**Product**
A desktop XY pen plotter that writes and draws on A4 paper with an ordinary pen.

**Who needs it**
Teachers, small offices and hobbyists who want letters, cards and forms in real ink.

**Writing**
- A4 sheet (210 x 297 mm), held flat; at most 10 mm out of reach at any edge
- Pens of 8 to 12 mm diameter, up to 40 g
- 150 mm/s in both directions
- Steps of 0.05 mm or finer; returns to a point within 0.3 mm
- Pen force on the paper 0.5 to 2 N
- Pen rises at least 5 mm, and goes up or down within 0.1 s

**Use**
- Front and right side open for loading by hand
- 40 mm of hand room between the sheet and anything that moves above it, the pen excepted
- 20 pages a day, 250 days a year, about 1,000 pen lifts a page, for three years
- Dry indoor rooms, 10 to 35 °C

**Size and supply**
- At most 500 mm wide, 520 mm deep and 200 mm high, without cables
- At most 4 kg
- Outside 12 V, 5 A adapter; at most 18 W drawn; USB to a computer
- A stop button that cuts the motors

**Volume and maker**
- 1,500 a year
- We are a general light-engineering firm: turning, milling, welding, sheet metal, routing, printing and sawing in house. Suppliers do moulding, casting, extrusion, springs, circuit boards and coatings, and we buy catalogue parts freely.

## Design

**One open side decides the layout**

The sheet goes in by hand from the front or right, so no rail or leg should stand there. A portal over the paper needs a second rail or leg on the right. A bed that carries the sheet under a fixed beam needs about 297 mm of sheet plus 290 mm of travel, nearly 590 mm against the 520 allowed. I choose a cantilever: one raised rail along the left, a carriage on it, and an arm that carries the pen head across the paper.

The price is a long lever. Positions are in mm, x to the right and y to the rear from the front left corner of a 220 x 300 writing frame. The rail's centre is at x = -65 and the pen reaches x = 218.5, so the lever is 283 mm.

**What the overhang weighs**

The head with a 40 g pen weighs about 0.55 kg. That gives 5.4 N x 0.283 m = 1.5 N m on the rail. The arm's own overhang adds about 0.25 N m, and the two belt motors, set 56 mm to the rail's other side, take the same amount off.

The rail is a 20 x 40 V-slot profile laid flat. Over its 40 mm width the moment is a couple of 38 N, about 20 N for each of two wheels. A 20 x 20 rail would double that. The arm can be 20 x 20: with a second moment of about 6,900 mm⁴, 5.4 N at 246 mm past its support bends it 0.06 mm. Both are 6063 aluminium, bought as extrusion, sawn and anodised. Only the rail's ends are tapped.

**Wheels that can be set**

Seven small acetal V wheels run in the profiles' own slots: four on the carriage, three on the head. Ground rails would add two long parts and their screws. Two carriage wheels and the head's lower wheel sit on eccentric spacers, which take out play. This matters most at the head, where the pen tip works 81 mm below the arm's centre while the wheels grip the arm only about 19 mm apart. Play of 0.05 mm there becomes 0.2 mm at the tip.

**Belts inside the profiles**

At 150 mm/s a screw of 8 mm lead turns at 1,125 rpm, where a small stepper has lost much of its torque. A 2 mm pitch belt on 20 teeth moves 40 mm a turn and needs 225 rpm. With 200 steps a turn and sixteenth steps, one step is 0.0125 mm.

The 20 teeth also suit the arm. The belt runs 6.4 mm either side of the centre line, inside the front and rear slots, with 1.3 mm between its teeth and the slot floor. With 16 teeth that gap would be 0.04 mm.

The belt motors hold 0.16 N m at 0.8 A, which is 25 N on the 6.37 mm pitch radius. I use just under half, 12 N. The carriage, arm and head weigh about 1.4 kg; reaching full speed in 0.1 s takes 1.4 x 1.5 = 2.1 N plus friction.

The Y belt lies in the rail's outer slot and loops out round its pulley. The X belt's two ends leave the arm's rear slot round steel grips and are clamped on the head's back plate.

**A pen that floats**

A pen driven rigidly to a height would press harder or lift off with every error in bed, arm or paper. Here the crank only lifts. Weight and a light spring lower the slide, which runs on a 9 mm miniature ball rail. The moving weight is 0.9 N with a 10 g pen and 1.2 N with a 40 g pen. The spring adds 0.2 N at the paper, so the pen presses with 1.1 to 1.4 N.

The stroke is 10 mm. With the tip set 5 mm above the pad when the follower is level with the motor's shaft, it rises to 9 mm and could fall 1 mm below the pad's face.

At the top the lift needs 2 N x 15.5 mm = 0.031 N m. The motor gives 0.22 N m at 0.8 A, and I count on 0.11. A hobby servo would be far lighter, but 15 million lifts would all go through its small gears. A third stepper drives the crank directly and uses the same kind of driver. It puts 0.28 kg on the arm, half of the head's mass.

**Bed and paper**

The base is 1.5 mm steel, 285 x 430 mm, on eight rubber feet. It weighs 1.4 kg, which keeps the machine planted. A 1 mm ABS pad gives a smooth face. A bought lever clamp holds the sheet's rear edge and a strip guides its left edge. The clamp's base sits in a notch of the pad, 0.2 mm below the face, so the sheet slides over it until it meets the clamp's screw heads.

Folded steel end plates carry the rail. Their 5.5 mm holes let each M5 screw shift 0.25 mm, so the rail can tilt 0.5 mm over 20 mm. That moves the pen about 7 mm at full reach. A screw in each plate's tab presses on the rail's outer edge and sets the tilt.

The front plate ends at x = -1, left of the sheet. As long as the rear one, it would stand before the sheet's left 28 mm. Its foot screws are therefore 31 mm apart, against 60 at the rear. The 1.5 N m at full reach puts 48 N on them, which is little for M5. The base gives more. Its front feet are 130 mm apart, so the moment becomes 11.5 N at the next foot, 87 mm past the inner screw. Even if only a 60 mm wide strip of the sheet steel carries this, it bends 0.71 mm, and the pen's end of the arm sinks 0.71 x 268 / 130 = 1.5 mm. With the arm set level while the head is near the rail, the floating pen takes that up.

**Flat parts for 1,500 a year**

Carriage, head and slide plates are 5 mm cast acrylic, laser-cut. They are flat, need many accurate holes and no tooling, and a change costs only a new file. Moulding would need a tool for each. Acrylic cracks under point loads and solvents, so the heads of the wheel axles bear on wide washers, and screws that need locking have dry nylon patches. Where the arm's screws pull across its open slot, a 2 mm steel bridge carries the load to the flats beside it. The pad's outline is die-cut and its marks are routed.

**Wires and board**

The controller stands behind the rear plate under an acrylic cover, with 12 mm before it for its parts. It carries three stepper drivers, each set to 0.8 A a phase, a USB bridge and a 2 A fuse. Twelve wires, four to each motor, leave through a grommet and are then wrapped into one loom. The loom loops out to the left, rises at the carriage and arches to the head. Ties hold it at the rear plate, carriage and head.

**Building and mending it**

The carriage is built first, and the rail is slid into it before the gantry goes on the base. The arm is set square with a try square and its screws are tightened through holes in the lower plate. The outer screw lies beyond the base's left edge, so it can still be reached on the finished machine. The head runs on from the arm's free end, then idler and X belt follow. Both belts are set to 15 N. Four knurled nuts release the arm, while nuts below the upper plate keep the wheels in place.

**Check against the brief**

- Reach: met. The worst edge is the rear, 7.4 mm out of reach with a 10 mm pen and 8.8 with a 12 mm one. The left edge loses 1.5 mm.
- Held flat: not shown, as only the rear edge is clamped. Curled sheets must be tried, and a hold-down added at the front if they lift.
- Pens of 8 to 12 mm, 40 g: met. A 12 mm pen clears the bracket's front leg by 6 mm, the thumb screw reaches an 8 mm one with 2.7 mm to spare, and the lift's 2 N includes 40 g.
- 150 mm/s: met by the force sum, which leaves 12 - 2.1 = 9.9 N for friction.
- Step: met, 0.0125 mm. Return within 0.3 mm: to be tested; it hangs on the eccentrics.
- Pen force: met by calculation, 1.1 to 1.4 N, or up to 1.5 where the arm sags most and stretches the spring, before friction.
- Rise: met, 9 mm, or 7.5 where the arm sags most. Time: 32° of crank at 700°/s is 46 ms, or 92 ms if it speeds up and slows down all the way, and a free fall of 9 mm takes 43 ms. Met by calculation; bounce is to be tested.
- Open sides: met, as the front plate ends left of the sheet. Hand room: met, 44 mm under the slide at its lowest, or 42 where the arm sags most.
- Size: met, 428 x 458 mm and about 170 high with the lift motor's lever at its steepest.
- Mass: met, about 3.7 kg with all parts added up.
- Supply: 12 V met; 18 W still open. At 0.9 A a phase the motor drivers alone might take 12 V x 1.5 A = 18 W, and the board's logic adds about 0.5 W. At the 0.8 A I set, the drivers take 18 x 0.8 / 0.9 = 16 W, so the whole draws 16.5 W. The 1.5 A is a guess, so the draw must be worked out from the windings' resistance and the load, and the current lowered if it is too high. The draw is to be tested. USB: met by the board's bridge. Stop button: met while pressed, as it holds the processor in reset and so disables all three drivers; the firmware must keep them off afterwards.
- Life of 15 million lifts: to be tested; the nylon follower is the likely wear part.
- Rooms of 10 to 35 °C: unproven. Two motors sit right against acrylic, so their temperature in a 35 °C room must be worked out against the plates' creep.

Some weak spots need an answer before release. There are no limit switches, so the user places the pen at its start and a stalled motor loses position; a switch on each belt axis would let it find its start again. The stop button also releases the lift, so the pen may drop onto the paper; the buyer must be asked whether that will do, or the lift needs a brake. The loom's loop needs about 115 mm of desk to the left.

design.py (build123d, millimetres) builds the pieces and their assembly, and ends with product, the parts list, where each made piece names the folder of its shop programs. Its other words: bodies: what moves as one, the first standing still; joins: how the copies of a body hold; joints: a tree, each at 0 in the pose drawn; stops: copies that meet at the end of a range; couples: gears, screws, belts and cables; followers: pushed along until they touch; springs: their two ends; cables: drawn only; order: each copy with the way it comes from, and how far; show: about six seconds of the product at work; yearly: how many are made in a year; spec: the ratings, loads, sizes and flows of such a product; drives: what moves each axis; tools: tool points with their payload. Part 1 of 3:

FILE: design.py
"""Cantilever A4 writing machine: a carriage on a raised rail, a head on its arm, and a pen slide lifted by a crank."""
import math
from functools import cache

from build123d import *


# Screw holes
M2_5, M3, M4, M5 = 2.5, 3, 4, 5
M2_5_CLEAR, M3_CORE, M3_CLEAR, M3_WIDE, M5_CLEAR = 2.9, 2.5, 3.4, 3.6, 5.5
NUTS = {M2_5: (5, 2), M3: (5.5, 2.4), M4: (7, 2), M5: (8, 4.7)}  # across flats and height: ISO 4032, and the thin ISO 4035 for M4
THIN_WASHER = 0.5  # ISO 7089, M2.5 and M3
M3_WASHER_D, M3_WASHER_T = 9, 0.8  # ISO 7093 M3

# Bed. x and y start at the grid's front left corner.
FOOT_D, FOOT_H = 20, 8
BASE_X0, BASE_X1, BASE_Y0, BASE_Y1 = -62, 223, -36, 394
BASE_T, BASE_R, BASE_LEFT_R = 1.5, 18, 2
BASE_TOP = FOOT_H + BASE_T
FEET = [(x, y) for x in (-50, 80, 205) for y in (-8, 366)] + [(-50, 179), (205, 179)]
PAD_X0, PAD_Y0, PAD_Y1, PAD_T, PAD_R = -10, -15, 327, 1, 6
PAD_TOP = BASE_TOP + PAD_T
GRID_W, GRID_L, GRID_PITCH = 220, 300, 10  # takes an A4 sheet, 210 x 297
TICK_L, TICK_DEEP, BORDER_DEEP = 3.5, 0.3, 0.45
GRID_XS, GRID_YS = range(GRID_PITCH, GRID_W, GRID_PITCH), range(GRID_PITCH, GRID_L, GRID_PITCH)
PAD_SCREW_X, PAD_SCREW_Y, PAD_SCREW_PITCH = -5, 20, 76
PAD_SCREWS = [(PAD_SCREW_X, PAD_SCREW_Y + k * PAD_SCREW_PITCH) for k in range(4)]
GUIDE_W, GUIDE_L, GUIDE_T, GUIDE_R = 9, 100, 3, 1
GUIDE_Y = PAD_SCREW_Y + 1.5 * PAD_SCREW_PITCH
SINK_D = 6.8  # ISO 10642 M3

# Paper clamp, about the middle of the grid's rear border
CLAMP_X, CLAMP_Y = 108, GRID_L
CLAMP_T, CLAMP_W, CLAMP_FRONT, CLAMP_REAR, CLAMP_WALL = 0.8, 98, -5, 24, 14
CLAMP_BAR_L, CLAMP_BAR_W, CLAMP_BAR_Y, CLAMP_BAR_H = 200, 13, 3, 3.8
CLAMP_ROD_D, CLAMP_ROD_Y, CLAMP_ROD_Z = 2.4, 15, 6
CLAMP_PIVOT_X, CLAMP_PIVOT_Z, CLAMP_LEVER_L = 19, 12, 72
CLAMP_HOLE_PITCH, CLAMP_HOLE_Y, CLAMP_NICK_PITCH, CLAMP_NICK_R = 83, 4, 56, 1
NOTCH_PLAY, NOTCH_R = 0.3, 0.5  # the clamp stands on the base plate in a notch of the pad, so that a sheet slides in over its edge
NOTCH_X0, NOTCH_X1 = CLAMP_X - CLAMP_W / 2 - NOTCH_PLAY, CLAMP_X + CLAMP_W / 2 + NOTCH_PLAY
NOTCH_Y = CLAMP_Y + CLAMP_FRONT - NOTCH_PLAY
CLAMP_SCREWS = [(CLAMP_X + s * CLAMP_HOLE_PITCH / 2, CLAMP_Y + CLAMP_HOLE_Y) for s in (-1, 1)]

# V-slot profiles, 20 series, slot 6; the cores take M5
CELL, PROFILE_R, CORE_D = 20, 1.5, 4.2
SLOT_W, SLOT_VEE, SLOT_LIP, SLOT_ROOM, SLOT_WALL, SLOT_DEEP = 6.2, 1.5, 1.8, 11, 3.4, 5.9
SLOT_FLOOR = SLOT_ROOM - 2 * (SLOT_DEEP - SLOT_WALL)
RAIL_VOID_W, RAIL_VOID_NECK, RAIL_VOID_H = 11.8, 5.6, 16.4
RAIL_TAP_DEEP = 14

# End plates and rail
END_T, END_BEND_R, END_H, END_X0, END_X1, END_R, END_CORNER_R = 2, 1.5, 69, -86, 28, 13, 1.5
FRONT_X1, FRONT_BOLT_XS = -1, (-38, -7)  # the front plate ends left of the sheet
END_FOOT, END_TAB, END_TAB_W, END_RELIEF = 17, 10, 39, 2
END_BOLT_XS, END_BOLT_IN = (-38, 22), 10
END_BOLTS = [(x, BASE_Y0 + END_BOLT_IN) for x in FRONT_BOLT_XS] + [(x, BASE_Y1 - END_BOLT_IN) for x in END_BOLT_XS]
RAIL_X, RAIL_Z = -65, 65
RAIL_Y0, RAIL_L = BASE_Y0 + END_T, BASE_Y1 - BASE_Y0 - 2 * END_T
RAIL_CORE_XS = (RAIL_X - CELL / 2, RAIL_X + CELL / 2)
RAIL_FACE_X = RAIL_X - CELL
LEVEL_X, LEVEL_IN, LEVEL_L = RAIL_FACE_X + 3, 6, 8  # the tab screws bear on the rail's outer edge and level the arm
SLIT_X, SLIT_W, SLIT_H = RAIL_FACE_X + 4, 2, 7  # the Y belt's ends pass through here
WIRE_SLOT_X, WIRE_SLOT_W, WIRE_SLOT_H = 10.5, 11, 25
WIRE_SLOT_Z = 34
GROMMET_WALL, GROMMET_LIP, GROMMET_T = 1, 1.5, 1.2
TIE_SLOT_L, TIE_SLOT_W, TIE_WEB = 4.5, 2, 4
REAR_TIE_X = -70

# Controller and its cover
BOARD_X, BOARD_HOLES_X = -23, 38
BOARD_HOLE_ZS = (17, 71)
BOARD_Z, BOARD_W, BOARD_H, BOARD_T, BOARD_R, BOARD_EDGE, BOARD_HOLE_D = 42.5, 49, 65, 2, 2, 4, 3.2
STANDOFF_D, STANDOFF_L, COVER_STANDOFF_L = 4.2, 8, 5  # self-clinching, M3
BOARD_GAP, COVER_GAP = STANDOFF_L - END_T, 20  # the drivers' pins stand 4 out of the board's back, the tallest part 11.1 out of its face
BOARD_FACE = BASE_Y1 + BOARD_GAP + BOARD_T
BOARD_SCREWS = [(BOARD_X + i * BOARD_HOLES_X / 2, z) for i in (-1, 1) for z in BOARD_HOLE_ZS]
COVER_X0, COVER_X1, COVER_H, COVER_T, COVER_R, COVER_POST_X = -52, 17, 66, 3, 2, 8.5
COVER_NOTCH_Z, COVER_NOTCH_W, COVER_NOTCH_DEEP = 56, 14, 11
COVER_SCREWS = [(COVER_POST_X, z) for z in BOARD_HOLE_ZS] + BOARD_SCREWS[:1]
SOCKET_W, SOCKET_DEEP, SOCKET_H, SOCKET_WALL, PIN_PITCH = 12.4, 7, 6.1, 0.8, 2.5  # JST XH, side entry
SOCKET_X = BOARD_X + BOARD_HOLES_X / 2 + BOARD_EDGE
SOCKET_ZS = [28 + 14 * k for k in range(3)]
PLUG_OUT, PLUG_GRIP = 2, 0.06

# Acrylic plates and V wheels
PLATE_T, PLATE_GAP, PLATE_R, AXLE_HOLE = 5, 2, 3, 5.2
PLATE_IN = CELL / 2 + PLATE_GAP
PLATE_OUT = PLATE_IN + PLATE_T
BEARING_D, BEARING_W, BEARING_RACE = 10, 4, 6.6  # MR105ZZ
SHIM_D, SHIM_T = 7, 1
WHEEL_D, WHEEL_W, WHEEL_CROWN, WHEEL_RIB_D, WHEEL_LEAD = 15.2, 9, 6, 8.6, 0.3  # mini V wheel
WHEEL_PRESS = 0.06  # set by the eccentrics
WHEEL_OFF = (WHEEL_D + WHEEL_CROWN - SLOT_W) / 2 - SLOT_VEE - WHEEL_PRESS  # from the profile's face, with both flanks on the V
# From each plate to its wheel lie a washer, a spacer (plain, eccentric or tapped) and a thin shim on the bearing's inner ring.
WASHER_D, WASHER_BORE, WASHER_T = 15, 5.3, 1  # ISO 7093 M5
SPACER_D, SPACER_BORE, SPACER_L, SPACER_EDGE, AXLE_NUT_AF = 8, 5.1, 6, 0.2, 8
THIN_SHIM_T = PLATE_IN - WASHER_T - SPACER_L - WHEEL_W / 2
ECC_AF, ECC_D, ECC_THROW, ECC_SPIGOT_D, ECC_SPIGOT_L, ECC_HOLE = 10, 11, 0.8, 7.1, 2.5, 7.3
ECC_WASHER_D, ECC_WASHER_BORE = 14, 8  # DIN 988
AXLE_SLOT_L, AXLE_SLOT_W = 6.2, 5.4  # lets an inner axle of the carriage move 0.5 to or from the rail
KNURLED_D, KNURLED_K, KNURLED_COLLAR, KNURLED_H = 16, 3.5, 9, 10

# Steppers, with the NEMA 17 face
MOTOR_S, MOTOR_PITCH, MOTOR_PILOT_D, MOTOR_PILOT_H, MOTOR_TAP_DEEP = 42.3, 31, 22, 2, 4.5
MOTOR_L, LIFT_MOTOR_L, MOTOR_FRONT, MOTOR_REAR, MOTOR_CAP_CH, MOTOR_STACK_CH = 34, 40, 8, 9, 3.5, 5.5
SHAFT_D, SHAFT_L, SHAFT_FLAT, SHAFT_FLAT_L = 5, 20, 2, 15
MOTOR_HOOD_W, MOTOR_HOOD_OUT = 16, 4
MOTOR_PLUG_W, MOTOR_PLUG_T, MOTOR_PLUG_IN, MOTOR_PLUG_OUT = 13.8, 4.5, 5, 2  # JST PH, 6 ways
MOTOR_HOLES = [(i * MOTOR_PITCH / 2, k * MOTOR_PITCH / 2) for i in (-1, 1) for k in (-1, 1)]
PILOT_HOLE = MOTOR_PILOT_D + 0.3

# GT2 belts, 6 wide, on 20 teeth
BELT_PITCH, BELT_W, BELT_BACK, BELT_LAND, BELT_TOOTH, BELT_ROOT, BELT_TIP = 2, 6, 0.38, 0.25, 0.7, 1.1, 0.7
PULLEY_TEETH, PULLEY_D, PULLEY_HUB_L, PULLEY_FLANGE, PULLEY_FACE = 20, 16, 7, 1, 7
PULLEY_SCREW_L = 5  # one on the shaft's flat, one on its round
PITCH_R = PULLEY_TEETH * BELT_PITCH / (2 * math.pi)
PULLEY_MID = PULLEY_HUB_L + PULLEY_FLANGE + PULLEY_FACE / 2
IDLER_D, IDLER_W, IDLER_RACE = 18, 8.6, 7
X_BELT_L = 832
X_SPAN = (X_BELT_L - PULLEY_TEETH * BELT_PITCH) / 2
Y_CLAMP_YS, Y_CLAMP_L = (6, 365), 8
Y_BELT_L, Y_STUB = 540, 1
Y_TAIL_X, Y_TAIL_OUT = -44, 4.8  # the rear end is left 40 long to pull on, and is tucked behind the controller
TNUT_L, TNUT_W, TNUT_T, TNUT_NECK, TNUT_BEVEL = 10, 10, 2.6, 1, 1

# Carriage and arm
ARM_Y = 185
ARM_Z = RAIL_Z + PLATE_OUT + CELL / 2
ARM_X0, ARM_L = -99, 364
CAR_RIGHT, CAR_LEFT, CAR_HALF, CAR_EAR_LEFT, CAR_EAR_HALF, CAR_BLEND = 34, -51, 33, -77, 21, 6
CAR_WHEEL_X, CAR_WHEEL_Y, CAR_MOTOR_X = CELL + WHEEL_OFF, 20, -56
CAR_WHEELS = [(i * CAR_WHEEL_X, k * CAR_WHEEL_Y) for i in (-1, 1) for k in (-1, 1)]  # the outer pair, then the pair on eccentrics
CAR_ECCENTRICS = [(x, y - math.copysign(ECC_THROW, y)) for x, y in CAR_WHEELS[2:]]
CAR_STOP, CAR_STOP_REAR, CAR_STOP_BLEND = 38, 21, 0.8  # a lug of the upper plate stops the head with the pen short of the paper guide
ARM_BOLT_XS = (-CAR_WHEEL_X - 1, CAR_WHEEL_X + 1)
BRIDGE_W, BRIDGE_L, BRIDGE_T, BRIDGE_R = 11, 22, 2, 2
DRIVER_HOLE = 6.5  # under each of the arm's screws
MOTOR_X = RAIL_X + CAR_MOTOR_X
POST_D, POST_BORE, POST_L = 7, 3.2, 17
IDLER_X = MOTOR_X + X_SPAN
IDLER_PLATE_W, IDLER_PLATE_BACK, IDLER_PLATE_PITCH, IDLER_PLATE_R = 18, 29, 21.5, 0.5

# Head. Heights are from the arm's centre line.
HEAD_X, HEAD_W, HEAD_H, HEAD_LOW, BACK_TOP = 87, 56, 96, -25, 24
HEAD_WHEEL_X, HEAD_WHEEL_Z = 20, CELL / 2 + WHEEL_OFF
HEAD_WHEELS = [(-HEAD_WHEEL_X, HEAD_WHEEL_Z), (HEAD_WHEEL_X, HEAD_WHEEL_Z), (0, -HEAD_WHEEL_Z)]  # the last on an eccentric in each plate
HEAD_ECCENTRIC = (-ECC_THROW, -HEAD_WHEEL_Z)
EAR_L, EAR_H = 10, 14  # holds the loom above the carriage's knurled nuts
HEAD_TIE_X, HEAD_TIE_Z = -HEAD_W / 2 - EAR_L, BACK_TOP - EAR_H / 2
LIFT_Z = 50
GRIP_T, GRIP_NOSE_X, GRIP_HEEL_X, GRIP_TOE_X, GRIP_PITCH, GRIP_EDGE, GRIP_PLAY = 5, 7, 11, 24, 41, 1, 0.4
GRIP_Y = PITCH_R + BELT_BACK
GRIP_R = (PLATE_OUT - GRIP_Y) / 2
JAW_L, JAW_W, JAW_T, JAW_TEETH, JAW_PLAY = 48, 9, 3, 17, 0.1  # toothed belt clamp
WAY_L, WAY_W, WAY_H, WAY_PITCH, WAY_END, WAY_SINK = 45, 9, 6.5, 20, 7.5, 3.5  # miniature 9 ball rail
WAY_Z = WAY_L / 2 - WAY_END  # the lower screw's nut runs in the mouth of the arm's slot
BLOCK_L, BLOCK_STEEL, BLOCK_W, BLOCK_H, BLOCK_LOW, BLOCK_ACROSS, BLOCK_ALONG, BLOCK_TAP = 29, 19, 20, 10, 2, 15, 10, 3
PEN_DOWN, PEN_UP = -6, 4
BLOCK_Z = WAY_Z - (PEN_DOWN + PEN_UP) / 2
WAY_HOLES = [(0, 0), (0, WAY_PITCH)]
BLOCK_HOLES = [(i * BLOCK_ACROSS / 2, BLOCK_Z + k * BLOCK_ALONG / 2) for i in (-1, 1) for k in (-1, 1)]
HEAD_FACE = ARM_Y - PLATE_OUT
SLIDE_BACK = HEAD_FACE - BLOCK_H
SLIDE_FACE = SLIDE_BACK - PLATE_T
SLIDE_LOW, SHAFT_SLOT_W, SHAFT_SLOT_L, SHAFT_SLOT_TOP = -31, 7, 28, LIFT_Z + 10
STUD_X, STOP_Z, ANCHOR_Z = 15.5, -1, 26
HUB_D, HUB_L, HUB_BORE, HUB_EDGE, HUB_HOLE_IN, HUB_GAP, HUB_PIN_HOLE = 16, 10, 5.02, 0.5, 3.5, 0.5, 2.97
LEVER_L, LEVER_TO_PIN = 25, 150
PIN_D, PIN_L, PIN_SEAT, FOLLOWER_D, FOLLOWER_BORE, FOLLOWER_L = 3, 16, 3, 6, 2.7, 7
CRANK_Y = SLIDE_BACK + HUB_GAP + HUB_HOLE_IN
SPRING_D, SPRING_WIRE, SPRING_COILS, SPRING_FREE, SPRING_POST_L = 4, 0.3, 24, 13, 12
SPRING_L = LIFT_Z - ANCHOR_Z - M2_5
SPRING_Y = HEAD_FACE - BLOCK_H / 2

# Pen holder
VEE_W, VEE_T, VEE_H, VEE_ROOT, VEE_Z = 18, 9, 30, 2.5, -11
VEE_SCREW_X, VEE_BACK_TAP, VEE_SIDE_TAP, VEE_RUN_OUT = 6, 5, 4.3, 0.8
HOLDER_Z, HOLDER_H, HOLDER_T, HOLDER_R, HOLDER_REACH, HOLDER_LEG, HOLDER_GAP = -13, 22, 2.5, 2, 25.5, 20.5, 0.5
HOLDER_PITCH, HOLDER_SCREW_Y, HOLDER_CORNER_R = 12, 4, 2
THUMB_D, THUMB_K, THUMB_L = 12, 3.5, 16
PEN_D, PEN_L, PEN_CONE_L, PEN_CONE_D, PEN_CAP_L, PEN_CLEAR = 10, 140, 19, 8, 4, 5
PEN_Y = SLIDE_FACE - VEE_ROOT - PEN_D / 2 * math.sqrt(2)
PEN_TIP = PAD_TOP + PEN_CLEAR

# Loom
LOOM_D, LEAD_D, WIRE_D = 7, 3, 1.3
TIE_W, TIE_T, TIE_HEAD, TIE_OFF, POST_TO_LOOM = 2.5, 1, (4, 3, 4.4), 4.5, 10

LOW = (Align.CENTER, Align.CENTER, Align.MIN)
HIGH = (Align.CENTER, Align.CENTER, Align.MAX)


def pin_angle(lift):
    """Slope of the crank pin when it carries the follower at this height of the slide."""
    return math.degrees(math.atan2(lift, STUD_X) - math.asin((PIN_D + FOLLOWER_D) / 2 / math.hypot(STUD_X, lift)))


def span(x0, x1, y0, y1):
    """A rectangle between two pairs of edges."""
    with BuildSketch() as s:
        with Locations((x0, y0)):
            Rectangle(x1 - x0, y1 - y0, align=Align.MIN)
    return s.sketch


def turned(*outline):
    """A solid of revolution about z from (radius, z) corners."""
    with BuildPart() as p:
        with BuildSketch(Plane.XZ):
            Polygon(*outline, align=None)
        revolve(axis=Axis.Z)
    return p.part


def ring(outside, bore, length):
    with BuildPart() as p:
        with BuildSketch():
            Circle(outside / 2)
            Circle(bore / 2, mode=Mode.SUBTRACT)
        extrude(amount=length)
    return p.part


# ---------------------------------------------------------------- bed

def base_outline():
    with BuildSketch() as s:
        add(span(BASE_X0, BASE_X1, BASE_Y0, BASE_Y1))
        fillet(s.vertices().group_by(Axis.X)[-1], BASE_R)
        fillet(s.vertices().group_by(Axis.X)[0], BASE_LEFT_R)
        with Locations(*END_BOLTS):
            Circle(M5_CLEAR / 2, mode=Mode.SUBTRACT)
        with Locations(*PAD_SCREWS, *CLAMP_SCREWS):
            Circle(M3_WIDE / 2, mode=Mode.SUBTRACT)
    return s.sketch


def make_base_plate():
    with BuildPart() as p:
        extrude(base_outline(), BASE_T)
    return p.part


PAD_CORNERS = [(PAD_X0, PAD_Y0, PAD_R), (BASE_X1, PAD_Y0, PAD_R), (BASE_X1, PAD_Y1, PAD_R), (NOTCH_X1, PAD_Y1, NOTCH_R), (NOTCH_X1, NOTCH_Y, NOTCH_R),
               (NOTCH_X0, NOTCH_Y, NOTCH_R), (NOTCH_X0, PAD_Y1, NOTCH_R), (PAD_X0, PAD_Y1, PAD_R)]


def pad_outline():
    with BuildSketch() as s:
        Polygon(*[(x, y) for x, y, _ in PAD_CORNERS], align=None)
        for x, y, r in PAD_CORNERS:
            fillet(s.vertices().sort_by_distance((x, y, 0))[0], r)
        with Locations(*PAD_SCREWS):
            Circle(M3_CLEAR / 2, mode=Mode.SUBTRACT)
    return s.sketch


def groove(length, deep, end):
    """What a pointed 90 degree cutter takes out along x, below z = 0; the groove's end is rounded through this angle."""
    with BuildPart() as p:
        with BuildSketch(Plane.YZ):
            Polygon((-deep, 0), (0, -deep), (deep, 0), align=None)
        extrude(amount=length)
        with BuildSketch(Plane.YZ.offset(length)):
            Polygon((-deep, 0), (0, -deep), (0, 0), align=None)
        revolve(axis=Axis((length, 0, 0), (0, 0, 1)), revolution_arc=end)
    return p.part


def make_writing_pad():
    """Two-ply engraving sheet. The ticks lie ahead of an A4 sheet and to its right."""
    with BuildPart() as p:
        extrude(pad_outline(), PAD_T)
        for k, (x, y) in enumerate([(0, 0), (GRID_W, 0), (GRID_W, GRID_L), (0, GRID_L)]):
            with Locations(Location((x, y, PAD_T), (0, 0, 90 * k))):
                add(groove(GRID_L if k % 2 else GRID_W, BORDER_DEEP, 90), mode=Mode.SUBTRACT)
        with Locations(*[Location((x, 0, PAD_T), (0, 0, 90)) for x in GRID_XS], *[Location((GRID_W, y, PAD_T), (0, 0, 180)) for y in GRID_YS]):
            add(groove(TICK_L, TICK_DEEP, 180), mode=Mode.SUBTRACT)
    return p.part


GUIDE_HOLES = [(0, s * PAD_SCREW_PITCH / 2) for s in (-1, 1)]


def guide_outline():
    with BuildSketch() as s:
        RectangleRounded(GUIDE_W, GUIDE_L, GUIDE_R)
        with Locations(*GUIDE_HOLES):
            Circle(M3_CLEAR / 2, mode=Mode.SUBTRACT)
    return s.sketch


def make_paper_guide():
    with BuildPart() as p:
        extrude(guide_outline(), GUIDE_T)
        with Locations((0, 0, GUIDE_T)), Locations(*GUIDE_HOLES):
            CounterSinkHole(M3_CLEAR / 2, SINK_D / 2, counter_sink_angle=90)
    return p.part


def make_foot():
    with BuildPart() as p:
        Cone(0.41 * FOOT_D, FOOT_D / 2, FOOT_H, align=HIGH)
        fillet(p.edges().group_by(Axis.Z)[0], 0.12 * FOOT_D)
    return p.part


def make_clamp_base():
    """Heights are from the pad's face, on which the jaw's bar bears."""
    half, t, low = CLAMP_W / 2, CLAMP_T, -PAD_T
    with BuildPart() as p:
        with BuildSketch(Plane.XY.offset(low)):
            add(span(-half, half, CLAMP_FRONT, CLAMP_REAR))
            with Locations((0, CLAMP_HOLE_Y)), GridLocations(CLAMP_HOLE_PITCH, 0, 2, 1):
                Circle(M3_CLEAR / 2, mode=Mode.SUBTRACT)
        extrude(amount=t)
        with BuildSketch(Plane.XZ.offset(-CLAMP_REAR)) as wall:  # rear wall
            Polygon((-half, low), (half, low), (half, CLAMP_WALL), (-28, CLAMP_WALL), (-34, 7), (-half, 7), align=None)
        extrude(amount=t)
        with Locations((half - 38.5, CLAMP_REAR, CLAMP_WALL)):  # its rolled rim
            Cylinder(1.5 * t, 77, rotation=(0, 90, 0))
        for x in (-half, half - t):  # ears
            with BuildSketch(Plane.YZ.offset(x)) as ear:
                Polygon((9, low), (CLAMP_REAR, low), (CLAMP_REAR, 7), (17, 10), (12, 10), align=None)
                fillet(ear.vertices().group_by(Axis.Y)[-1], 2)
            extrude(amount=t)
        with Locations((0, CLAMP_ROD_Y, CLAMP_ROD_Z)):
            Cylinder(CLAMP_ROD_D / 2, CLAMP_W + 2 * t, rotation=(0, 90, 0))
        with Locations((CLAMP_PIVOT_X, CLAMP_REAR, CLAMP_PIVOT_Z)):  # the lever's rivet
            Cylinder(1.5, 8.5, rotation=(90, 0, 0), align=LOW)
    return p.part


def make_clamp_jaw():
    t, half = CLAMP_T, CLAMP_W / 2 - CLAMP_T - 0.2
    with BuildPart() as p:
        with BuildSketch(), Locations((0, CLAMP_BAR_Y)):  # pressed bar
            SlotOverall(CLAMP_BAR_L, CLAMP_BAR_W)
        extrude(amount=CLAMP_BAR_H)
        fillet(p.edges().group_by(Axis.Z)[-1], CLAMP_BAR_H - t)
        offset(amount=-t, openings=p.faces().sort_by(Axis.Z)[0])
        with Locations((0, CLAMP_BAR_Y - CLAMP_BAR_W / 2, 0)), GridLocations(CLAMP_NICK_PITCH, 0, 2, 1):  # nicks in its front lip
            Cylinder(CLAMP_NICK_R, 2 * CLAMP_BAR_H, mode=Mode.SUBTRACT)
        for x0, x1 in ((-half, -29), (23, half)):  # two straps curl round the rod
            with BuildSketch(Plane.YZ.offset(x0)):
                Polygon((6.5, CLAMP_BAR_H - t), (9, CLAMP_BAR_H - t), (14, CLAMP_ROD_Z + 1), (13.5, CLAMP_ROD_Z + 2), (8.5, CLAMP_BAR_H), (6.5, CLAMP_BAR_H), align=None)
                with Locations((CLAMP_ROD_Y, CLAMP_ROD_Z)):
                    Circle(CLAMP_ROD_D / 2 + 1.5 * t)
                    Circle(CLAMP_ROD_D / 2 + 0.05, mode=Mode.SUBTRACT)
            extrude(amount=x1 - x0)
        for x in (-27, 17):  # cam lugs
            with BuildSketch(Plane.YZ.offset(x)):
                Polygon((6.5, CLAMP_BAR_H - t), (10, CLAMP_BAR_H - t), (15, 3), (15, 9), (11, 8), (6.5, CLAMP_BAR_H), align=None)
                with Locations((CLAMP_ROD_Y, CLAMP_ROD_Z)):
                    Circle(3)
                    Circle(CLAMP_ROD_D / 2 + 0.05, mode=Mode.SUBTRACT)
            extrude(amount=4)
        with Locations((0, CLAMP_HOLE_Y, 0)), GridLocations(CLAMP_HOLE_PITCH, 0, 2, 1):  # windows for the screwdriver
            Cylinder(4, 2 * CLAMP_WALL, mode=Mode.SUBTRACT)
    return p.part


def make_clamp_spring():
    wire, coil, middle = 1.4, 3.2, -3
    with BuildPart() as p:
        with Locations(*[(middle + k * (wire - 0.2), CLAMP_ROD_Y, CLAMP_ROD_Z) for k in range(-2, 3)]):
            Torus(coil, wire / 2, rotation=(0, 90, 0))
        for s in (-1, 1):  # both legs press on the bar
            with BuildLine() as leg:
                ThreePointArc((middle + s * 2.4, CLAMP_ROD_Y - coil, CLAMP_ROD_Z), (middle + s * 11, 10.3, CLAMP_ROD_Z), (middle + s * 18, 5.5, CLAMP_BAR_H + wire / 2 - 0.1))
            with BuildSketch(Plane(leg.line @ 0, z_dir=leg.line % 0)):
                Circle(wire / 2 - 0.1)
            sweep(path=leg.line)
    return p.part


def make_clamp_lever():
    y1 = CLAMP_REAR - 1.5 * CLAMP_T - 0.2
    with BuildPart() as p:
        with BuildSketch(Plane.YZ.offset(CLAMP_PIVOT_X)) as arm:
            add(span(y1 - 6, y1, CLAMP_PIVOT_Z - 1, CLAMP_PIVOT_Z + 2))
            fillet(arm.vertices().group_by(Axis.Y)[-1], 1.2)
            add(span(y1 - 6 + CLAMP_T, y1 - CLAMP_T, CLAMP_PIVOT_Z - 1, CLAMP_PIVOT_Z + 2 - CLAMP_T), mode=Mode.SUBTRACT)
        extrude(amount=-CLAMP_LEVER_L)
        with BuildSketch(Plane.XY.offset(CLAMP_PIVOT_Z + 2)), Locations((CLAMP_PIVOT_X - CLAMP_LEVER_L + 9, y1 - 4.5)):  # thumb piece
            RectangleRounded(20, 9, 2.5)
        extrude(amount=-CLAMP_T)
        with Locations(Location((CLAMP_PIVOT_X, y1, CLAMP_PIVOT_Z), (90, 0, 0))):
            Cylinder(3, 6.5, align=LOW)
            Cylinder(1.55, 20, mode=Mode.SUBTRACT)
    return p.part


# ---------------------------------------------------------------- frame

STANDOFFS = BOARD_SCREWS + COVER_SCREWS[:2]
STANDOFF_HOLES = [(x, z - BASE_TOP) for x, z in STANDOFFS]


def end_section():
    """The plate seen along x: foot, web and tab, with +y toward the rail."""
    with BuildSketch() as s:
        Polygon((0, 0), (END_FOOT, 0), (END_FOOT, END_T), (END_T, END_T), (END_T, END_H - END_T),
                (END_TAB, END_H - END_T), (END_TAB, END_H), (0, END_H), align=None)
        fillet([v for v in s.vertices() if abs(v.X - END_T) < 0.01], END_BEND_R)
        fillet(s.vertices().group_by(Axis.X)[0], END_BEND_R + END_T)
    return s.sketch


def end_web_cuts(rear):
    """Laser-cut openings of the web, in x and height above the base."""
    with BuildSketch() as s:
        with Locations(*[(x, RAIL_Z - BASE_TOP) for x in RAIL_CORE_XS]):
            Circle(M5_CLEAR / 2)
        with Locations((SLIT_X, RAIL_Z - BASE_TOP)):
            Rectangle(SLIT_W, SLIT_H)
        if rear:
            with Locations((WIRE_SLOT_X, WIRE_SLOT_Z - BASE_TOP)):
                SlotOverall(WIRE_SLOT_H, WIRE_SLOT_W, rotation=90)
            with Locations((REAR_TIE_X, END_BEND_R + END_T + TIE_WEB + TIE_SLOT_W / 2)):
                Rectangle(TIE_SLOT_L, TIE_SLOT_W)
    return s.sketch


def end_plate(rear):
    bend, tab_x = END_BEND_R + END_T, END_X0 + END_TAB_W
    x1, bolt_xs = (END_X1, END_BOLT_XS) if rear else (FRONT_X1, FRONT_BOLT_XS)
    with BuildPart() as p:
        with BuildSketch(Plane.YZ.offset(END_X0)):
            add(end_section())
        extrude(amount=x1 - END_X0)
        with BuildSketch(Plane.XZ):  # the tab spans only the rail, the foot only the base
            add(span(tab_x, x1, END_H - bend, END_H))
            add(span(END_X0, BASE_X0, 0, bend))
            with Locations((tab_x + END_RELIEF / 2, END_H - bend)):
                SlotOverall(2 * END_RELIEF, END_RELIEF, rotation=90)
        extrude(amount=-END_FOOT, mode=Mode.SUBTRACT)
        with BuildSketch(Plane.XZ):  # beside the tab the web stays flat to the top
            add(span(tab_x + END_RELIEF, x1, END_H - bend, END_H))
        extrude(amount=-END_T)
        fillet(p.edges().filter_by(Axis.Y).group_by(Axis.Z)[-1].sort_by(Axis.X)[-1], END_R)
        fillet([e for e in p.edges().filter_by(Axis.Z) if e.center().Y > END_TAB - 0.01], END_CORNER_R)
        fillet(p.edges().filter_by(Axis.Y).sort_by_distance((END_X0, END_T / 2, bend))[0], END_CORNER_R)
        with BuildSketch(Plane.XZ):
            add(end_web_cuts(rear))
            if rear:
                with Locations(*STANDOFF_HOLES):
                    Circle(STANDOFF_D / 2)
        extrude(amount=-END_T, mode=Mode.SUBTRACT)
        with Locations(*[(x, END_BOLT_IN, END_T) for x in bolt_xs]):
            Hole(M5_CLEAR / 2, END_T)
        with Locations((LEVEL_X, LEVEL_IN, END_H)):
            Hole(M4 / 2, END_T)
        if rear:
            mirror(about=Plane.XZ, mode=Mode.REPLACE)
    return p.part


def make_front_plate():
    return end_plate(rear=False)


def make_rear_plate():
    return end_plate(rear=True)


def profile_section(cells):
    """V-slot section, one or two cells wide."""
    face, mouth, room, floor = CELL / 2, SLOT_W / 2, SLOT_ROOM / 2, SLOT_FLOOR / 2
    side = [(face + 1, mouth + SLOT_VEE), (face, mouth + SLOT_VEE), (face - SLOT_VEE, mouth), (face - SLOT_LIP, mouth),
            (face - SLOT_LIP, room), (face - SLOT_WALL, room), (face - SLOT_DEEP, floor)]
    centres = [(k - (cells - 1) / 2) * CELL for k in range(cells)]
    slots = [(x, a) for x in centres for a in (90, 270)] + [(centres[0], 180), (centres[-1], 0)]
    with BuildSketch() as s:
        RectangleRounded(cells * CELL, CELL, PROFILE_R)
        with Locations(*[Location((x, 0), a) for x, a in slots]):
            Polygon(*side, *[(u, -v) for u, v in side[::-1]], align=None, mode=Mode.SUBTRACT)
        with Locations(*[(x, 0) for x in centres]):
            Circle(CORE_D / 2, mode=Mode.SUBTRACT)
        if cells == 2:
            w, n, h = RAIL_VOID_W / 2, RAIL_VOID_NECK / 2, RAIL_VOID_H / 2
            right = [(n, -h), (n, -floor - w + n), (w, -floor), (w, floor), (n, floor + w - n), (n, h)]
            Polygon(*right, *[(-u, v) for u, v in right[::-1]], align=None, mode=Mode.SUBTRACT)
    return s.sketch


def make_rail():
    with BuildPart() as p:
        with BuildSketch(Plane.XZ):
            add(profile_section(2))
        extrude(amount=-RAIL_L)
        for end in (Plane.XZ, Plane((0, RAIL_L, 0), x_dir=(1, 0, 0), z_dir=(0, 1, 0))):
            with Locations(end), GridLocations(CELL, 0, 2, 1):
                Hole(M5 / 2, RAIL_TAP_DEEP)
    return p.part


def make_arm():
    with BuildPart() as p:
        with BuildSketch(Plane.YZ):
            add(profile_section(1))
        extrude(amount=ARM_L)
    return p.part


# ---------------------------------------------------------------- controller

BOARD_LEFT = BOARD_X - SOCKET_X  # the board is drawn as seen from behind the machine
BOARD_HOLES = [(BOARD_X - x, z - BOARD_Z) for x, z in BOARD_SCREWS]


def make_controller():
    with BuildPart() as p:
        with BuildSketch() as s:
            add(span(BOARD_LEFT, BOARD_LEFT + BOARD_W, -BOARD_H / 2, BOARD_H / 2))
            fillet(s.vertices(), BOARD_R)
            with Locations(*BOARD_HOLES):
                Circle(BOARD_HOLE_D / 2, mode=Mode.SUBTRACT)
        extrude(amount=BOARD_T)
    return p.part


def cover_outline():
    with BuildSketch() as s:
        add(span(COVER_X0, COVER_X1, BOARD_Z - COVER_H / 2, BOARD_Z + COVER_H / 2))
        fillet(s.vertices(), COVER_R)
        with Locations((COVER_X0, COVER_NOTCH_Z)):  # room for a finger at the stop button
            SlotOverall(2 * COVER_NOTCH_DEEP, COVER_NOTCH_W, mode=Mode.SUBTRACT)
        with Locations(*COVER_SCREWS):
            Circle(M3_CLEAR / 2, mode=Mode.SUBTRACT)
    return s.sketch


def make_cover():
    with BuildPart() as p:
        extrude(cover_outline(), COVER_T)
    return p.part


def make_grommet():
    with BuildPart() as p:
        with BuildSketch():
            SlotOverall(WIRE_SLOT_H, WIRE_SLOT_W)
        extrude(amount=END_T / 2, both=True)
        with BuildSketch(Plane.XY.offset(END_T / 2)):
            SlotOverall(WIRE_SLOT_H + 2 * GROMMET_LIP, WIRE_SLOT_W + 2 * GROMMET_LIP)
        mirror(extrude(amount=GROMMET_T), Plane.XY)
        with BuildSketch():
            SlotOverall(WIRE_SLOT_H - 2 * GROMMET_WALL, WIRE_SLOT_W - 2 * GROMMET_WALL)
        extrude(amount=END_T / 2 + GROMMET_T, both=True, mode=Mode.SUBTRACT)
        fillet(p.edges().group_by(Axis.Z)[0] + p.edges().group_by(Axis.Z)[-1], 0.6 * GROMMET_T)
    return p.part


def make_board_socket():
    """Its mouth lies at x = 0 and opens to +x."""
    with BuildPart() as p:
        Box(SOCKET_DEEP, SOCKET_W, SOCKET_H, align=(Align.MAX, Align.CENTER, Align.MIN))
        with Locations((0, 0, SOCKET_WALL)):
            Box(SOCKET_DEEP - 2 * SOCKET_WALL, SOCKET_W - 2 * SOCKET_WALL, SOCKET_H - 2 * SOCKET_WALL, align=(Align.MAX, Align.CENTER, Align.MIN), mode=Mode.SUBTRACT)
        with Locations((0, 0, SOCKET_H)), GridLocations(0, 3 * PIN_PITCH, 1, 2):  # keyways
            Box(SOCKET_DEEP / 2, 1, SOCKET_WALL, align=(Align.MAX, Align.CENTER, Align.MAX), mode=Mode.SUBTRACT)
    return p.part


def make_board_plug():
    with BuildPart() as p:
        with Locations((PLUG_OUT, 0, SOCKET_WALL)):
            Box(SOCKET_DEEP - 2 * SOCKET_WALL + PLUG_OUT, SOCKET_W - 2 * SOCKET_WALL + PLUG_GRIP, SOCKET_H - 2 * SOCKET_WALL, align=(Align.MAX, Align.CENTER, Align.MIN))
        with Locations((0, 0, SOCKET_H)), GridLocations(0, 3 * PIN_PITCH, 1, 2):  # keys
            Box(SOCKET_DEEP / 2 - 0.2, 0.8, SOCKET_WALL, align=(Align.MAX, Align.CENTER, Align.MAX))
    return p.part


def cable_tie(thick):
    """Round the web between a plate's edge and its slot (x = 0 to TIE_WEB), and round the loom on the plate's face."""
    x, y = TIE_WEB / 2, thick / 2 + TIE_OFF
    with BuildPart() as p:
        with BuildSketch():
            for grow, mode in ((TIE_T, Mode.ADD), (0, Mode.SUBTRACT)):
                add(span(-grow, TIE_WEB + grow, -thick / 2 - grow, y), mode=mode)
                with Locations((x, y)):
                    Circle(LOOM_D / 2 + grow, mode=mode)
        extrude(amount=TIE_W / 2, both=True)
        with Locations((TIE_WEB / 2, -thick / 2 - TIE_T / 2, 0)):  # ratchet head
            Box(*TIE_HEAD, align=(Align.CENTER, Align.MAX, Align.CENTER))
    return p.part


def make_rear_tie():
    return cable_tie(END_T)


def make_head_tie():
    return cable_tie(PLATE_T)


def make_carriage_tie():
    """Round a motor post and the loom behind it."""
    with BuildPart() as p:
        with BuildSketch(), Locations((0, POST_TO_LOOM / 2)):
            SlotCenterToCenter(POST_TO_LOOM, POST_D + 2 * TIE_T, rotation=90)
            SlotCenterToCenter(POST_TO_LOOM, POST_D, rotation=90, mode=Mode.SUBTRACT)
        extrude(amount=TIE_W / 2, both=True)
        with Locations(Location((-POST_D / 2 - TIE_T / 2, POST_TO_LOOM / 2, 0), (0, 0, -90))):
            Box(*TIE_HEAD, align=(Align.CENTER, Align.MAX, Align.CENTER))
    return p.part


# ---------------------------------------------------------------- wheels

def make_wheel():
    half, seat = WHEEL_W / 2, BEARING_D / 2
    side = [(WHEEL_D / 2, WHEEL_CROWN / 2), (WHEEL_D / 2 - half + WHEEL_CROWN / 2, half), (seat + WHEEL_LEAD, half),
            (seat, half - WHEEL_LEAD), (seat, half - BEARING_W), (WHEEL_RIB_D / 2, half - BEARING_W)]
    with BuildPart() as p:
        with BuildSketch(Plane.XZ):
            Polygon(*side, *[(r, -z) for r, z in side[::-1]], align=None)
        revolve(axis=Axis.Z)
    return p.part


def make_bearing_outer():
    """The outer rings of a wheel's two bearings, with their shields."""
    r, bore, shield, step = BEARING_D / 2, BEARING_RACE / 2 + 0.03, BEARING_D / 2 - 0.6, 0.2
    with BuildPart() as p:
        with Locations((0, 0, -WHEEL_W / 2), (0, 0, WHEEL_W / 2 - BEARING_W)):
            add(turned((bore, step), (shield, step), (shield, 0), (r - step, 0), (r, step), (r, BEARING_W - step), (r - step, BEARING_W),
                       (shield, BEARING_W), (shield, BEARING_W - step), (bore, BEARING_W - step)))
    return p.part


def make_bearing_inner():
    """Both inner rings and the shim between them."""
    with BuildPart() as p:
        Cylinder(BEARING_RACE / 2, WHEEL_W)
        Hole(M5 / 2)
    return p.part


def make_wheel_spacer():
    with BuildPart() as p:
        Cylinder(SPACER_D / 2, SPACER_L, align=LOW)
        chamfer(p.edges().filter_by(GeomType.CIRCLE), SPACER_EDGE)
        Hole(SPACER_BORE / 2)
    return p.part


def make_axle_nut():
    """Holds a carriage wheel as it is set, so that the arm lifts off with the knurled nuts alone; these lock it."""
    with BuildPart() as p:
        with BuildSketch():
            RegularPolygon(AXLE_NUT_AF / 2, 6, major_radius=False)
        extrude(amount=SPACER_L)
        Hole(M5 / 2)
    return p.part


def make_eccentric():
    with BuildPart() as p:
        with BuildSketch():
            RegularPolygon(ECC_AF / 2, 6, major_radius=False)
            Circle(ECC_D / 2, mode=Mode.INTERSECT)
        extrude(amount=SPACER_L)
        Cylinder(ECC_SPIGOT_D / 2, ECC_SPIGOT_L, align=HIGH)
        with Locations((ECC_THROW, 0, 0)):
            Hole(SPACER_BORE / 2)
    return p.part


def make_eccentric_washer():
    return ring(ECC_WASHER_D, ECC_WASHER_BORE, WASHER_T)


def make_shim():
    return ring(SHIM_D, SPACER_BORE, SHIM_T)


def make_thin_shim():
    return ring(SHIM_D, SPACER_BORE, THIN_SHIM_T)


def make_washer():
    return ring(WASHER_D, WASHER_BORE, WASHER_T)


def knurled_head(d, k, teeth):
    with BuildPart() as p:
        Cylinder(d / 2, k, align=LOW)
        chamfer(p.edges().filter_by(GeomType.CIRCLE), 0.4)
        with PolarLocations(d / 2, teeth):
            Box(0.4, 0.4, 3 * k, rotation=(0, 0, 45), mode=Mode.SUBTRACT)
    return p.part


def make_knurled_nut():
    with BuildPart() as p:
        Cylinder(KNURLED_COLLAR / 2, KNURLED_H, align=LOW)
        with Locations((0, 0, KNURLED_H - KNURLED_K)):
            add(knurled_head(KNURLED_D, KNURLED_K, 36))
        with Locations((0, 0, KNURLED_H)):
            CounterSinkHole(M5 / 2, M5 / 2 + 0.8, counter_sink_angle=90)
    return p.part


# ---------------------------------------------------------------- carriage

def carriage_outline():
    """What the upper and lower plate share, about the rail's and the arm's centre lines."""
    with BuildSketch() as s:
        add(span(CAR_LEFT, CAR_RIGHT, -CAR_HALF, CAR_HALF))
        add(span(CAR_EAR_LEFT, CAR_LEFT, -CAR_EAR_HALF, CAR_EAR_HALF))
        blends = [v for v in s.vertices() if abs(v.X - CAR_LEFT) < 0.01 and abs(v.Y) < CAR_HALF - 1]
        corners = [v for v in s.vertices() if v not in blends]
        fillet(corners, PLATE_R)
        fillet([v for v in s.vertices() if any((v - b).center().length < 0.01 for b in blends)], CAR_BLEND)
        with Locations((CAR_MOTOR_X, 0)):
            Circle(PILOT_HOLE / 2, mode=Mode.SUBTRACT)
            with Locations(*MOTOR_HOLES):
                Circle(M3_WIDE / 2, mode=Mode.SUBTRACT)
        with Locations(*CAR_WHEELS[:2]):
            Circle(AXLE_HOLE / 2, mode=Mode.SUBTRACT)
    return s.sketch


def upper_outline():
    with BuildSketch() as s:
        add(carriage_outline())
        add(span(CAR_RIGHT, CAR_STOP, -CELL / 2, CAR_STOP_REAR))
        fillet(s.vertices().group_by(Axis.X)[-1], PLATE_R)
        fillet([s.vertices().sort_by_distance((CAR_RIGHT, y, 0))[0] for y in (-CELL / 2, CAR_STOP_REAR)], CAR_STOP_BLEND)
        with Locations(*CAR_WHEELS[2:]):
            SlotOverall(AXLE_SLOT_L, AXLE_SLOT_W, mode=Mode.SUBTRACT)
        with Locations(*[(x, 0) for x in ARM_BOLT_XS]):
            Circle(M5_CLEAR / 2, mode=Mode.SUBTRACT)
    return s.sketch


def lower_outline():
    with BuildSketch() as s:
        add(carriage_outline())
        with Locations(*CAR_ECCENTRICS):
            Circle(ECC_HOLE / 2, mode=Mode.SUBTRACT)
        with Locations(*[(x, 0) for x in ARM_BOLT_XS]):
            Circle(DRIVER_HOLE / 2, mode=Mode.SUBTRACT)
    return s.sketch


def make_upper_plate():
    with BuildPart() as p:
        extrude(upper_outline(), PLATE_T)
    return p.part


def make_lower_plate():
    with BuildPart() as p:
        extrude(lower_outline(), PLATE_T)
    return p.part


def bridge_outline():
    with BuildSketch() as s:
        RectangleRounded(BRIDGE_W, BRIDGE_L, BRIDGE_R)
        Circle(M5_CLEAR / 2, mode=Mode.SUBTRACT)
    return s.sketch


def make_arm_bridge():
    """Carries a screw's pull across the arm's open slot to the flats beside it, so that the acrylic between is only squeezed."""
    with BuildPart() as p:
        extrude(bridge_outline(), BRIDGE_T)
    return p.part


def idler_outline():
    with BuildSketch() as s:
        add(span(-IDLER_PLATE_BACK, 0, -IDLER_PLATE_W / 2, IDLER_PLATE_W / 2))
        fillet(s.vertices().group_by(Axis.X)[0], IDLER_PLATE_R)
        Circle(IDLER_PLATE_W / 2)
        with Locations((0, 0), (-IDLER_PLATE_PITCH, 0)):
            Circle(AXLE_HOLE / 2, mode=Mode.SUBTRACT)
    return s.sketch


def make_idler_plate():
    with BuildPart() as p:
        extrude(idler_outline(), PLATE_T)
    return p.part


def make_slot_nut():
    """Its shoulders bear under the slot's lips at z = 0; the slot runs along x."""
    w, neck = TNUT_W / 2, SLOT_W / 2 - 0.2
    side = [(neck, TNUT_NECK), (neck, 0), (w, 0), (w, TNUT_BEVEL - TNUT_T), (w - TNUT_BEVEL, -TNUT_T)]
    with BuildPart() as p:
        with BuildSketch(Plane.YZ):
            Polygon(*side, *[(-u, v) for u, v in side[::-1]], align=None)
        extrude(amount=TNUT_L / 2, both=True)
        Hole(M5 / 2)
    return p.part


# ---------------------------------------------------------------- motors

def motor_slab(top, thick, corner):
    with BuildPart() as p:
        with BuildSketch(Plane.XY.offset(top)) as s:
            Rectangle(MOTOR_S, MOTOR_S)
            chamfer(s.vertices(), corner)
            fillet(s.vertices(), 2)
        extrude(amount=-thick)
    return p.part


def motor_caps(length):
    """The flange's face lies at z = 0, the socket looks to +y."""
    with BuildPart() as p:
        add(motor_slab(0, MOTOR_FRONT, MOTOR_CAP_CH))
        add(motor_slab(MOTOR_REAR - length, MOTOR_REAR, MOTOR_CAP_CH))
        chamfer(p.faces().sort_by(Axis.Z)[0].edges() + p.faces().sort_by(Axis.Z)[-1].edges(), 0.6)
        Cylinder(MOTOR_PILOT_D / 2, MOTOR_PILOT_H, align=LOW)
        with Locations((0, MOTOR_S / 2 + MOTOR_HOOD_OUT, MOTOR_REAR / 2 - length)):
            Box(MOTOR_HOOD_W, MOTOR_HOOD_OUT + 1, MOTOR_REAR, align=(Align.CENTER, Align.MAX, Align.CENTER))
            Box(MOTOR_PLUG_W, MOTOR_PLUG_IN, MOTOR_PLUG_T, align=(Align.CENTER, Align.MAX, Align.CENTER), mode=Mode.SUBTRACT)
        with Locations(*MOTOR_HOLES):
            Hole(M3 / 2, MOTOR_TAP_DEEP)
        with Locations(Location((0, 0, -length), (180, 0, 0))):
            CounterBoreHole(SHAFT_D / 2 + 0.03, 4.5, 2.5)
            with Locations(*MOTOR_HOLES):
                Hole(3, 2.6)
    return p.part


def motor_stack(length):
    with BuildPart() as p:
        add(motor_slab(-MOTOR_FRONT, length - MOTOR_FRONT - MOTOR_REAR, MOTOR_STACK_CH))
        Hole(MOTOR_PILOT_D / 2 + 0.2)
    return p.part

def motor_rotor(length):
    """Shaft and magnet; the flat looks to +x."""
    with BuildPart() as p:
        with Locations((0, 0, SHAFT_L)):
            Cylinder(SHAFT_D / 2, SHAFT_L + length - 1.5, align=HIGH)
        chamfer(p.edges().filter_by(GeomType.CIRCLE), 0.3)
        with Locations((0, 0, -MOTOR_FRONT - 0.1)):
            Cylinder(MOTOR_PILOT_D / 2, length - MOTOR_FRONT - MOTOR_REAR - 0.2, align=HIGH)
        with Locations((SHAFT_FLAT, 0, SHAFT_L)):
            Box(SHAFT_D, SHAFT_D, SHAFT_FLAT_L, align=(Align.MIN, Align.CENTER, Align.MAX), mode=Mode.SUBTRACT)
    return p.part


def motor_bolts(length):
    """The heads of the four screws that hold the case together."""
    with BuildPart() as p:
        with Locations(Location((0, 0, 2.6 - length), (180, 0, 0))), Locations(*MOTOR_HOLES):
            add(pan_head(5.4, 2.4))
    return p.part


def make_motor_caps():
    return motor_caps(MOTOR_L)


def make_motor_stack():
    return motor_stack(MOTOR_L)


def make_motor_rotor():
    return motor_rotor(MOTOR_L)


def make_motor_bolts():
    return motor_bolts(MOTOR_L)


def make_lift_motor_caps():
    return motor_caps(LIFT_MOTOR_L)


def make_lift_motor_stack():
    return motor_stack(LIFT_MOTOR_L)


def make_lift_motor_rotor():
    return motor_rotor(LIFT_MOTOR_L)


def make_lift_motor_bolts():
    return motor_bolts(LIFT_MOTOR_L)


def make_motor_plug():
    with BuildPart() as p:
        with Locations((0, MOTOR_PLUG_OUT, 0)):
            Box(MOTOR_PLUG_W + PLUG_GRIP, MOTOR_PLUG_IN + MOTOR_PLUG_OUT, MOTOR_PLUG_T, align=(Align.CENTER, Align.MAX, Align.CENTER))
            Box(MOTOR_PLUG_W + 2, 0.8, MOTOR_PLUG_T, align=(Align.CENTER, Align.MAX, Align.CENTER))
    return p.part


# ---------------------------------------------------------------- belt drives

def toothed_wheel():
    with BuildSketch() as s:
        Circle(PITCH_R - BELT_LAND)
        with PolarLocations(PITCH_R - BELT_LAND, PULLEY_TEETH):
            Polygon((0.3, 0.7), (-0.78, 0.45), (-0.78, -0.45), (0.3, -0.7), align=None, mode=Mode.SUBTRACT)
    return s.sketch


def make_pulley():
    with BuildPart() as p:
        Cylinder(PULLEY_D / 2, PULLEY_HUB_L + PULLEY_FLANGE, align=LOW)
        with BuildSketch(Plane.XY.offset(PULLEY_HUB_L + PULLEY_FLANGE)):
            add(toothed_wheel())
        extrude(amount=PULLEY_FACE)
        with Locations((0, 0, PULLEY_MID + PULLEY_FACE / 2)):
            Cylinder(PULLEY_D / 2, PULLEY_FLANGE, align=LOW)
        Hole(SHAFT_D / 2)
        with Locations((0, 0, PULLEY_HUB_L / 2)), PolarLocations(0, 2, angular_range=180):
            Cylinder(M3 / 2, PULLEY_D, rotation=(0, 90, 0), align=LOW, mode=Mode.SUBTRACT)
    return p.part


def make_idler():
    with BuildPart() as p:
        extrude(toothed_wheel(), PULLEY_FACE / 2, both=True)
        with Locations(*[(0, 0, s * (IDLER_W + PULLEY_FACE) / 4) for s in (-1, 1)]):
            Cylinder(IDLER_D / 2, (IDLER_W - PULLEY_FACE) / 2)
        Hole(IDLER_RACE / 2 + 0.03)
    return p.part


def make_idler_race():
    return ring(IDLER_RACE, M5, IDLER_W)


def belt_teeth(path, first=0.0):
    """The toothed side of a belt whose pitch line follows the path; the teeth lie to its left."""
    flank = [(-BELT_ROOT / 2, BELT_LAND), (-BELT_TIP / 2, BELT_LAND + BELT_TOOTH), (BELT_TIP / 2, BELT_LAND + BELT_TOOTH), (BELT_ROOT / 2, BELT_LAND)]
    marks = [(first + k * BELT_PITCH + u, h) for k in range(int(path.length / BELT_PITCH) + 1) for u, h in flank]
    return [beside(path, s, h) for s, h in marks if 0 < s < path.length]


def beside(path, s, h):
    at, way = path.position_at(s / path.length), path.tangent_at(s / path.length)
    return at.X - h * way.Y, at.Y + h * way.X


def open_belt(path, first):
    """A length of belt on this pitch line."""
    stations = [0]
    for edge in path.order_edges():
        parts = 1 if edge.geom_type == GeomType.LINE else math.ceil(edge.length)
        stations += [stations[-1] + edge.length * k / parts for k in range(1, parts + 1)]
    back = [beside(path, min(s, path.length), -BELT_BACK) for s in stations]
    with BuildPart() as p:
        with BuildSketch():
            Polygon(*back, beside(path, path.length, BELT_LAND), *belt_teeth(path, first)[::-1], beside(path, 0, BELT_LAND), align=None)
        extrude(amount=BELT_W / 2, both=True)
    return p.part


def make_x_belt():
    # It is cut from open belt, and drawn closed and straight past the head, where its ends really leave the slot
    with BuildLine() as line:
        Line((0, -PITCH_R), (X_SPAN, -PITCH_R))
        CenterArc((X_SPAN, 0), PITCH_R, -90, 180)
        Line((X_SPAN, PITCH_R), (0, PITCH_R))
        CenterArc((0, 0), PITCH_R, 90, 180)
    with BuildPart() as p:
        with BuildSketch():
            with Locations((X_SPAN / 2, 0)):
                SlotCenterToCenter(X_SPAN, 2 * (PITCH_R + BELT_BACK))
            Polygon(*belt_teeth(line.wire()), align=None, mode=Mode.SUBTRACT)
        extrude(amount=BELT_W / 2, both=True)
    return p.part


WRAP_R, END_WRAP_R = WHEEL_D / 2 + BELT_BACK, GRIP_R + BELT_BACK
LEAVE = 38  # degrees round a wheel or grip at which a belt comes clear of its straight run
JAW_HOLD = JAW_TEETH * BELT_PITCH / 2 - GRIP_NOSE_X
X_BELT_CUT = BELT_PITCH * round((X_BELT_L + 2 * (math.pi * END_WRAP_R + JAW_HOLD - GRIP_NOSE_X)) / BELT_PITCH)


def make_x_belt_end():
    """One end of the same belt: half round its grip, out through the back plate, and teeth outward under the clamp."""
    # The ends travel with the head, so they are drawn as pieces of their own
    with BuildLine() as line:
        wrap = CenterArc((GRIP_NOSE_X, GRIP_Y + GRIP_R), END_WRAP_R, -90 - LEAVE, LEAVE - 180)
        Line(wrap @ 1, wrap @ 1 + Vector(JAW_HOLD, 0))
    path = line.wire()
    return open_belt(path, (path.length - BELT_PITCH / 2) % BELT_PITCH)


def make_y_belt():
    """The part of the belt that lies in the rail's outer slot, held to the slot's floor at both ends."""
    # It is drawn straight past the carriage, where it really leaves the slot
    run, floor = WRAP_R - CAR_WHEEL_X, SLOT_DEEP - CELL - BELT_LAND - BELT_TOOTH
    tail, hold, ramp = SLIT_X - RAIL_X - 0.3, TNUT_L / 2 + 1, 7
    front, rear = Y_CLAMP_YS
    with BuildLine() as line:
        FilletPolyline((Y_TAIL_X - RAIL_X, BASE_Y1 + Y_TAIL_OUT), (tail, BASE_Y1 + Y_TAIL_OUT), (tail, BASE_Y1 - 2 * END_T),
                       (floor, rear + hold), (floor, rear - hold), (run, rear - hold - ramp), (run, front + hold + ramp),
                       (floor, front + hold), (floor, front - hold), (tail, BASE_Y0 + 2 * END_T), (tail, BASE_Y0 - Y_STUB), radius=3)
    return open_belt(line.wire(), BELT_PITCH / 2)


def make_y_belt_loop():
    """The same belt where it leaves the slot behind the outer wheels and goes round the pulley."""
    # The loop travels along the belt with the carriage, so it is drawn as a piece of its own
    wheel, pulley = Vector(-CAR_WHEEL_X, CAR_WHEEL_Y), Vector(CAR_MOTOR_X, 0)
    slope = math.degrees(math.atan2(wheel.Y, wheel.X - pulley.X) - math.asin((WRAP_R + PITCH_R) / (wheel - pulley).length))
    with BuildLine() as line:
        rear = CenterArc(wheel, WRAP_R, -LEAVE, slope - 90 + LEAVE)
        turn = CenterArc(pulley, PITCH_R, 90 + slope, 180 - 2 * slope)
        front = CenterArc((wheel.X, -wheel.Y), WRAP_R, 90 - slope, slope - 90 + LEAVE)
        Line(rear @ 1, turn @ 0)
        Line(turn @ 1, front @ 0)
    path = line.wire()
    return open_belt(path, path.length / 2 % BELT_PITCH)


def grip_outline():
    """Seen from above, about the head's middle and the arm's centre line: a round nose, a heel in the back plate's window, and a toe for the screw."""
    with BuildSketch() as s:
        with Locations((GRIP_NOSE_X, GRIP_Y + GRIP_R)):
            Circle(GRIP_R)
        add(span(GRIP_NOSE_X, GRIP_TOE_X, GRIP_Y, PLATE_OUT))
        add(span(GRIP_HEEL_X, GRIP_TOE_X, PLATE_IN, PLATE_OUT), mode=Mode.SUBTRACT)
        fillet(s.vertices().group_by(Axis.X)[-1] + s.vertices().sort_by_distance((GRIP_HEEL_X, PLATE_OUT, 0))[:1], GRIP_EDGE)
    return s.sketch


def make_belt_grip():
    """Reaches into the arm's rear slot and leads one end of the X belt out of it. The belt's pull seats the heel in its window."""
    with BuildPart() as p:
        extrude(grip_outline(), GRIP_T / 2, both=True)
        with Locations(at(GRIP_PITCH / 2, PLATE_IN, 0, BACK)):
            Hole(M2_5 / 2, PLATE_IN - GRIP_Y)
    return p.part


def make_belt_clamp():
    """Its teeth look down at z = 0. It stands on two thin washers, which limit the squeeze on the belt's body to a fifth."""
    root, tip = (BELT_ROOT + JAW_PLAY) / 2, (BELT_TIP + JAW_PLAY) / 2
    with BuildPart() as p:
        Box(JAW_L, JAW_W, JAW_T, align=LOW)
        with BuildSketch(Plane.XZ), GridLocations(BELT_PITCH, 0, JAW_TEETH, 1):
            Polygon((-root, 0), (root, 0), (tip, BELT_TOOTH + 2 * JAW_PLAY), (-tip, BELT_TOOTH + 2 * JAW_PLAY), align=None)
        extrude(amount=JAW_W, both=True, mode=Mode.SUBTRACT)
        with GridLocations(GRIP_PITCH, 0, 2, 1):
            Hole(M2_5_CLEAR / 2)
    return p.part


# ---------------------------------------------------------------- head

def head_blank(low, high):
    with BuildSketch() as s:
        add(span(-HEAD_W / 2, HEAD_W / 2, low, high))
        fillet(s.vertices(), PLATE_R)
    return s.sketch


HEAD_TAP = (-STUD_X, ANCHOR_Z)
SLIDE_TAPS = [(-STUD_X, LIFT_Z), (STUD_X, LIFT_Z)]
VEE_SCREWS = [(s * VEE_SCREW_X, HOLDER_Z) for s in (-1, 1)]
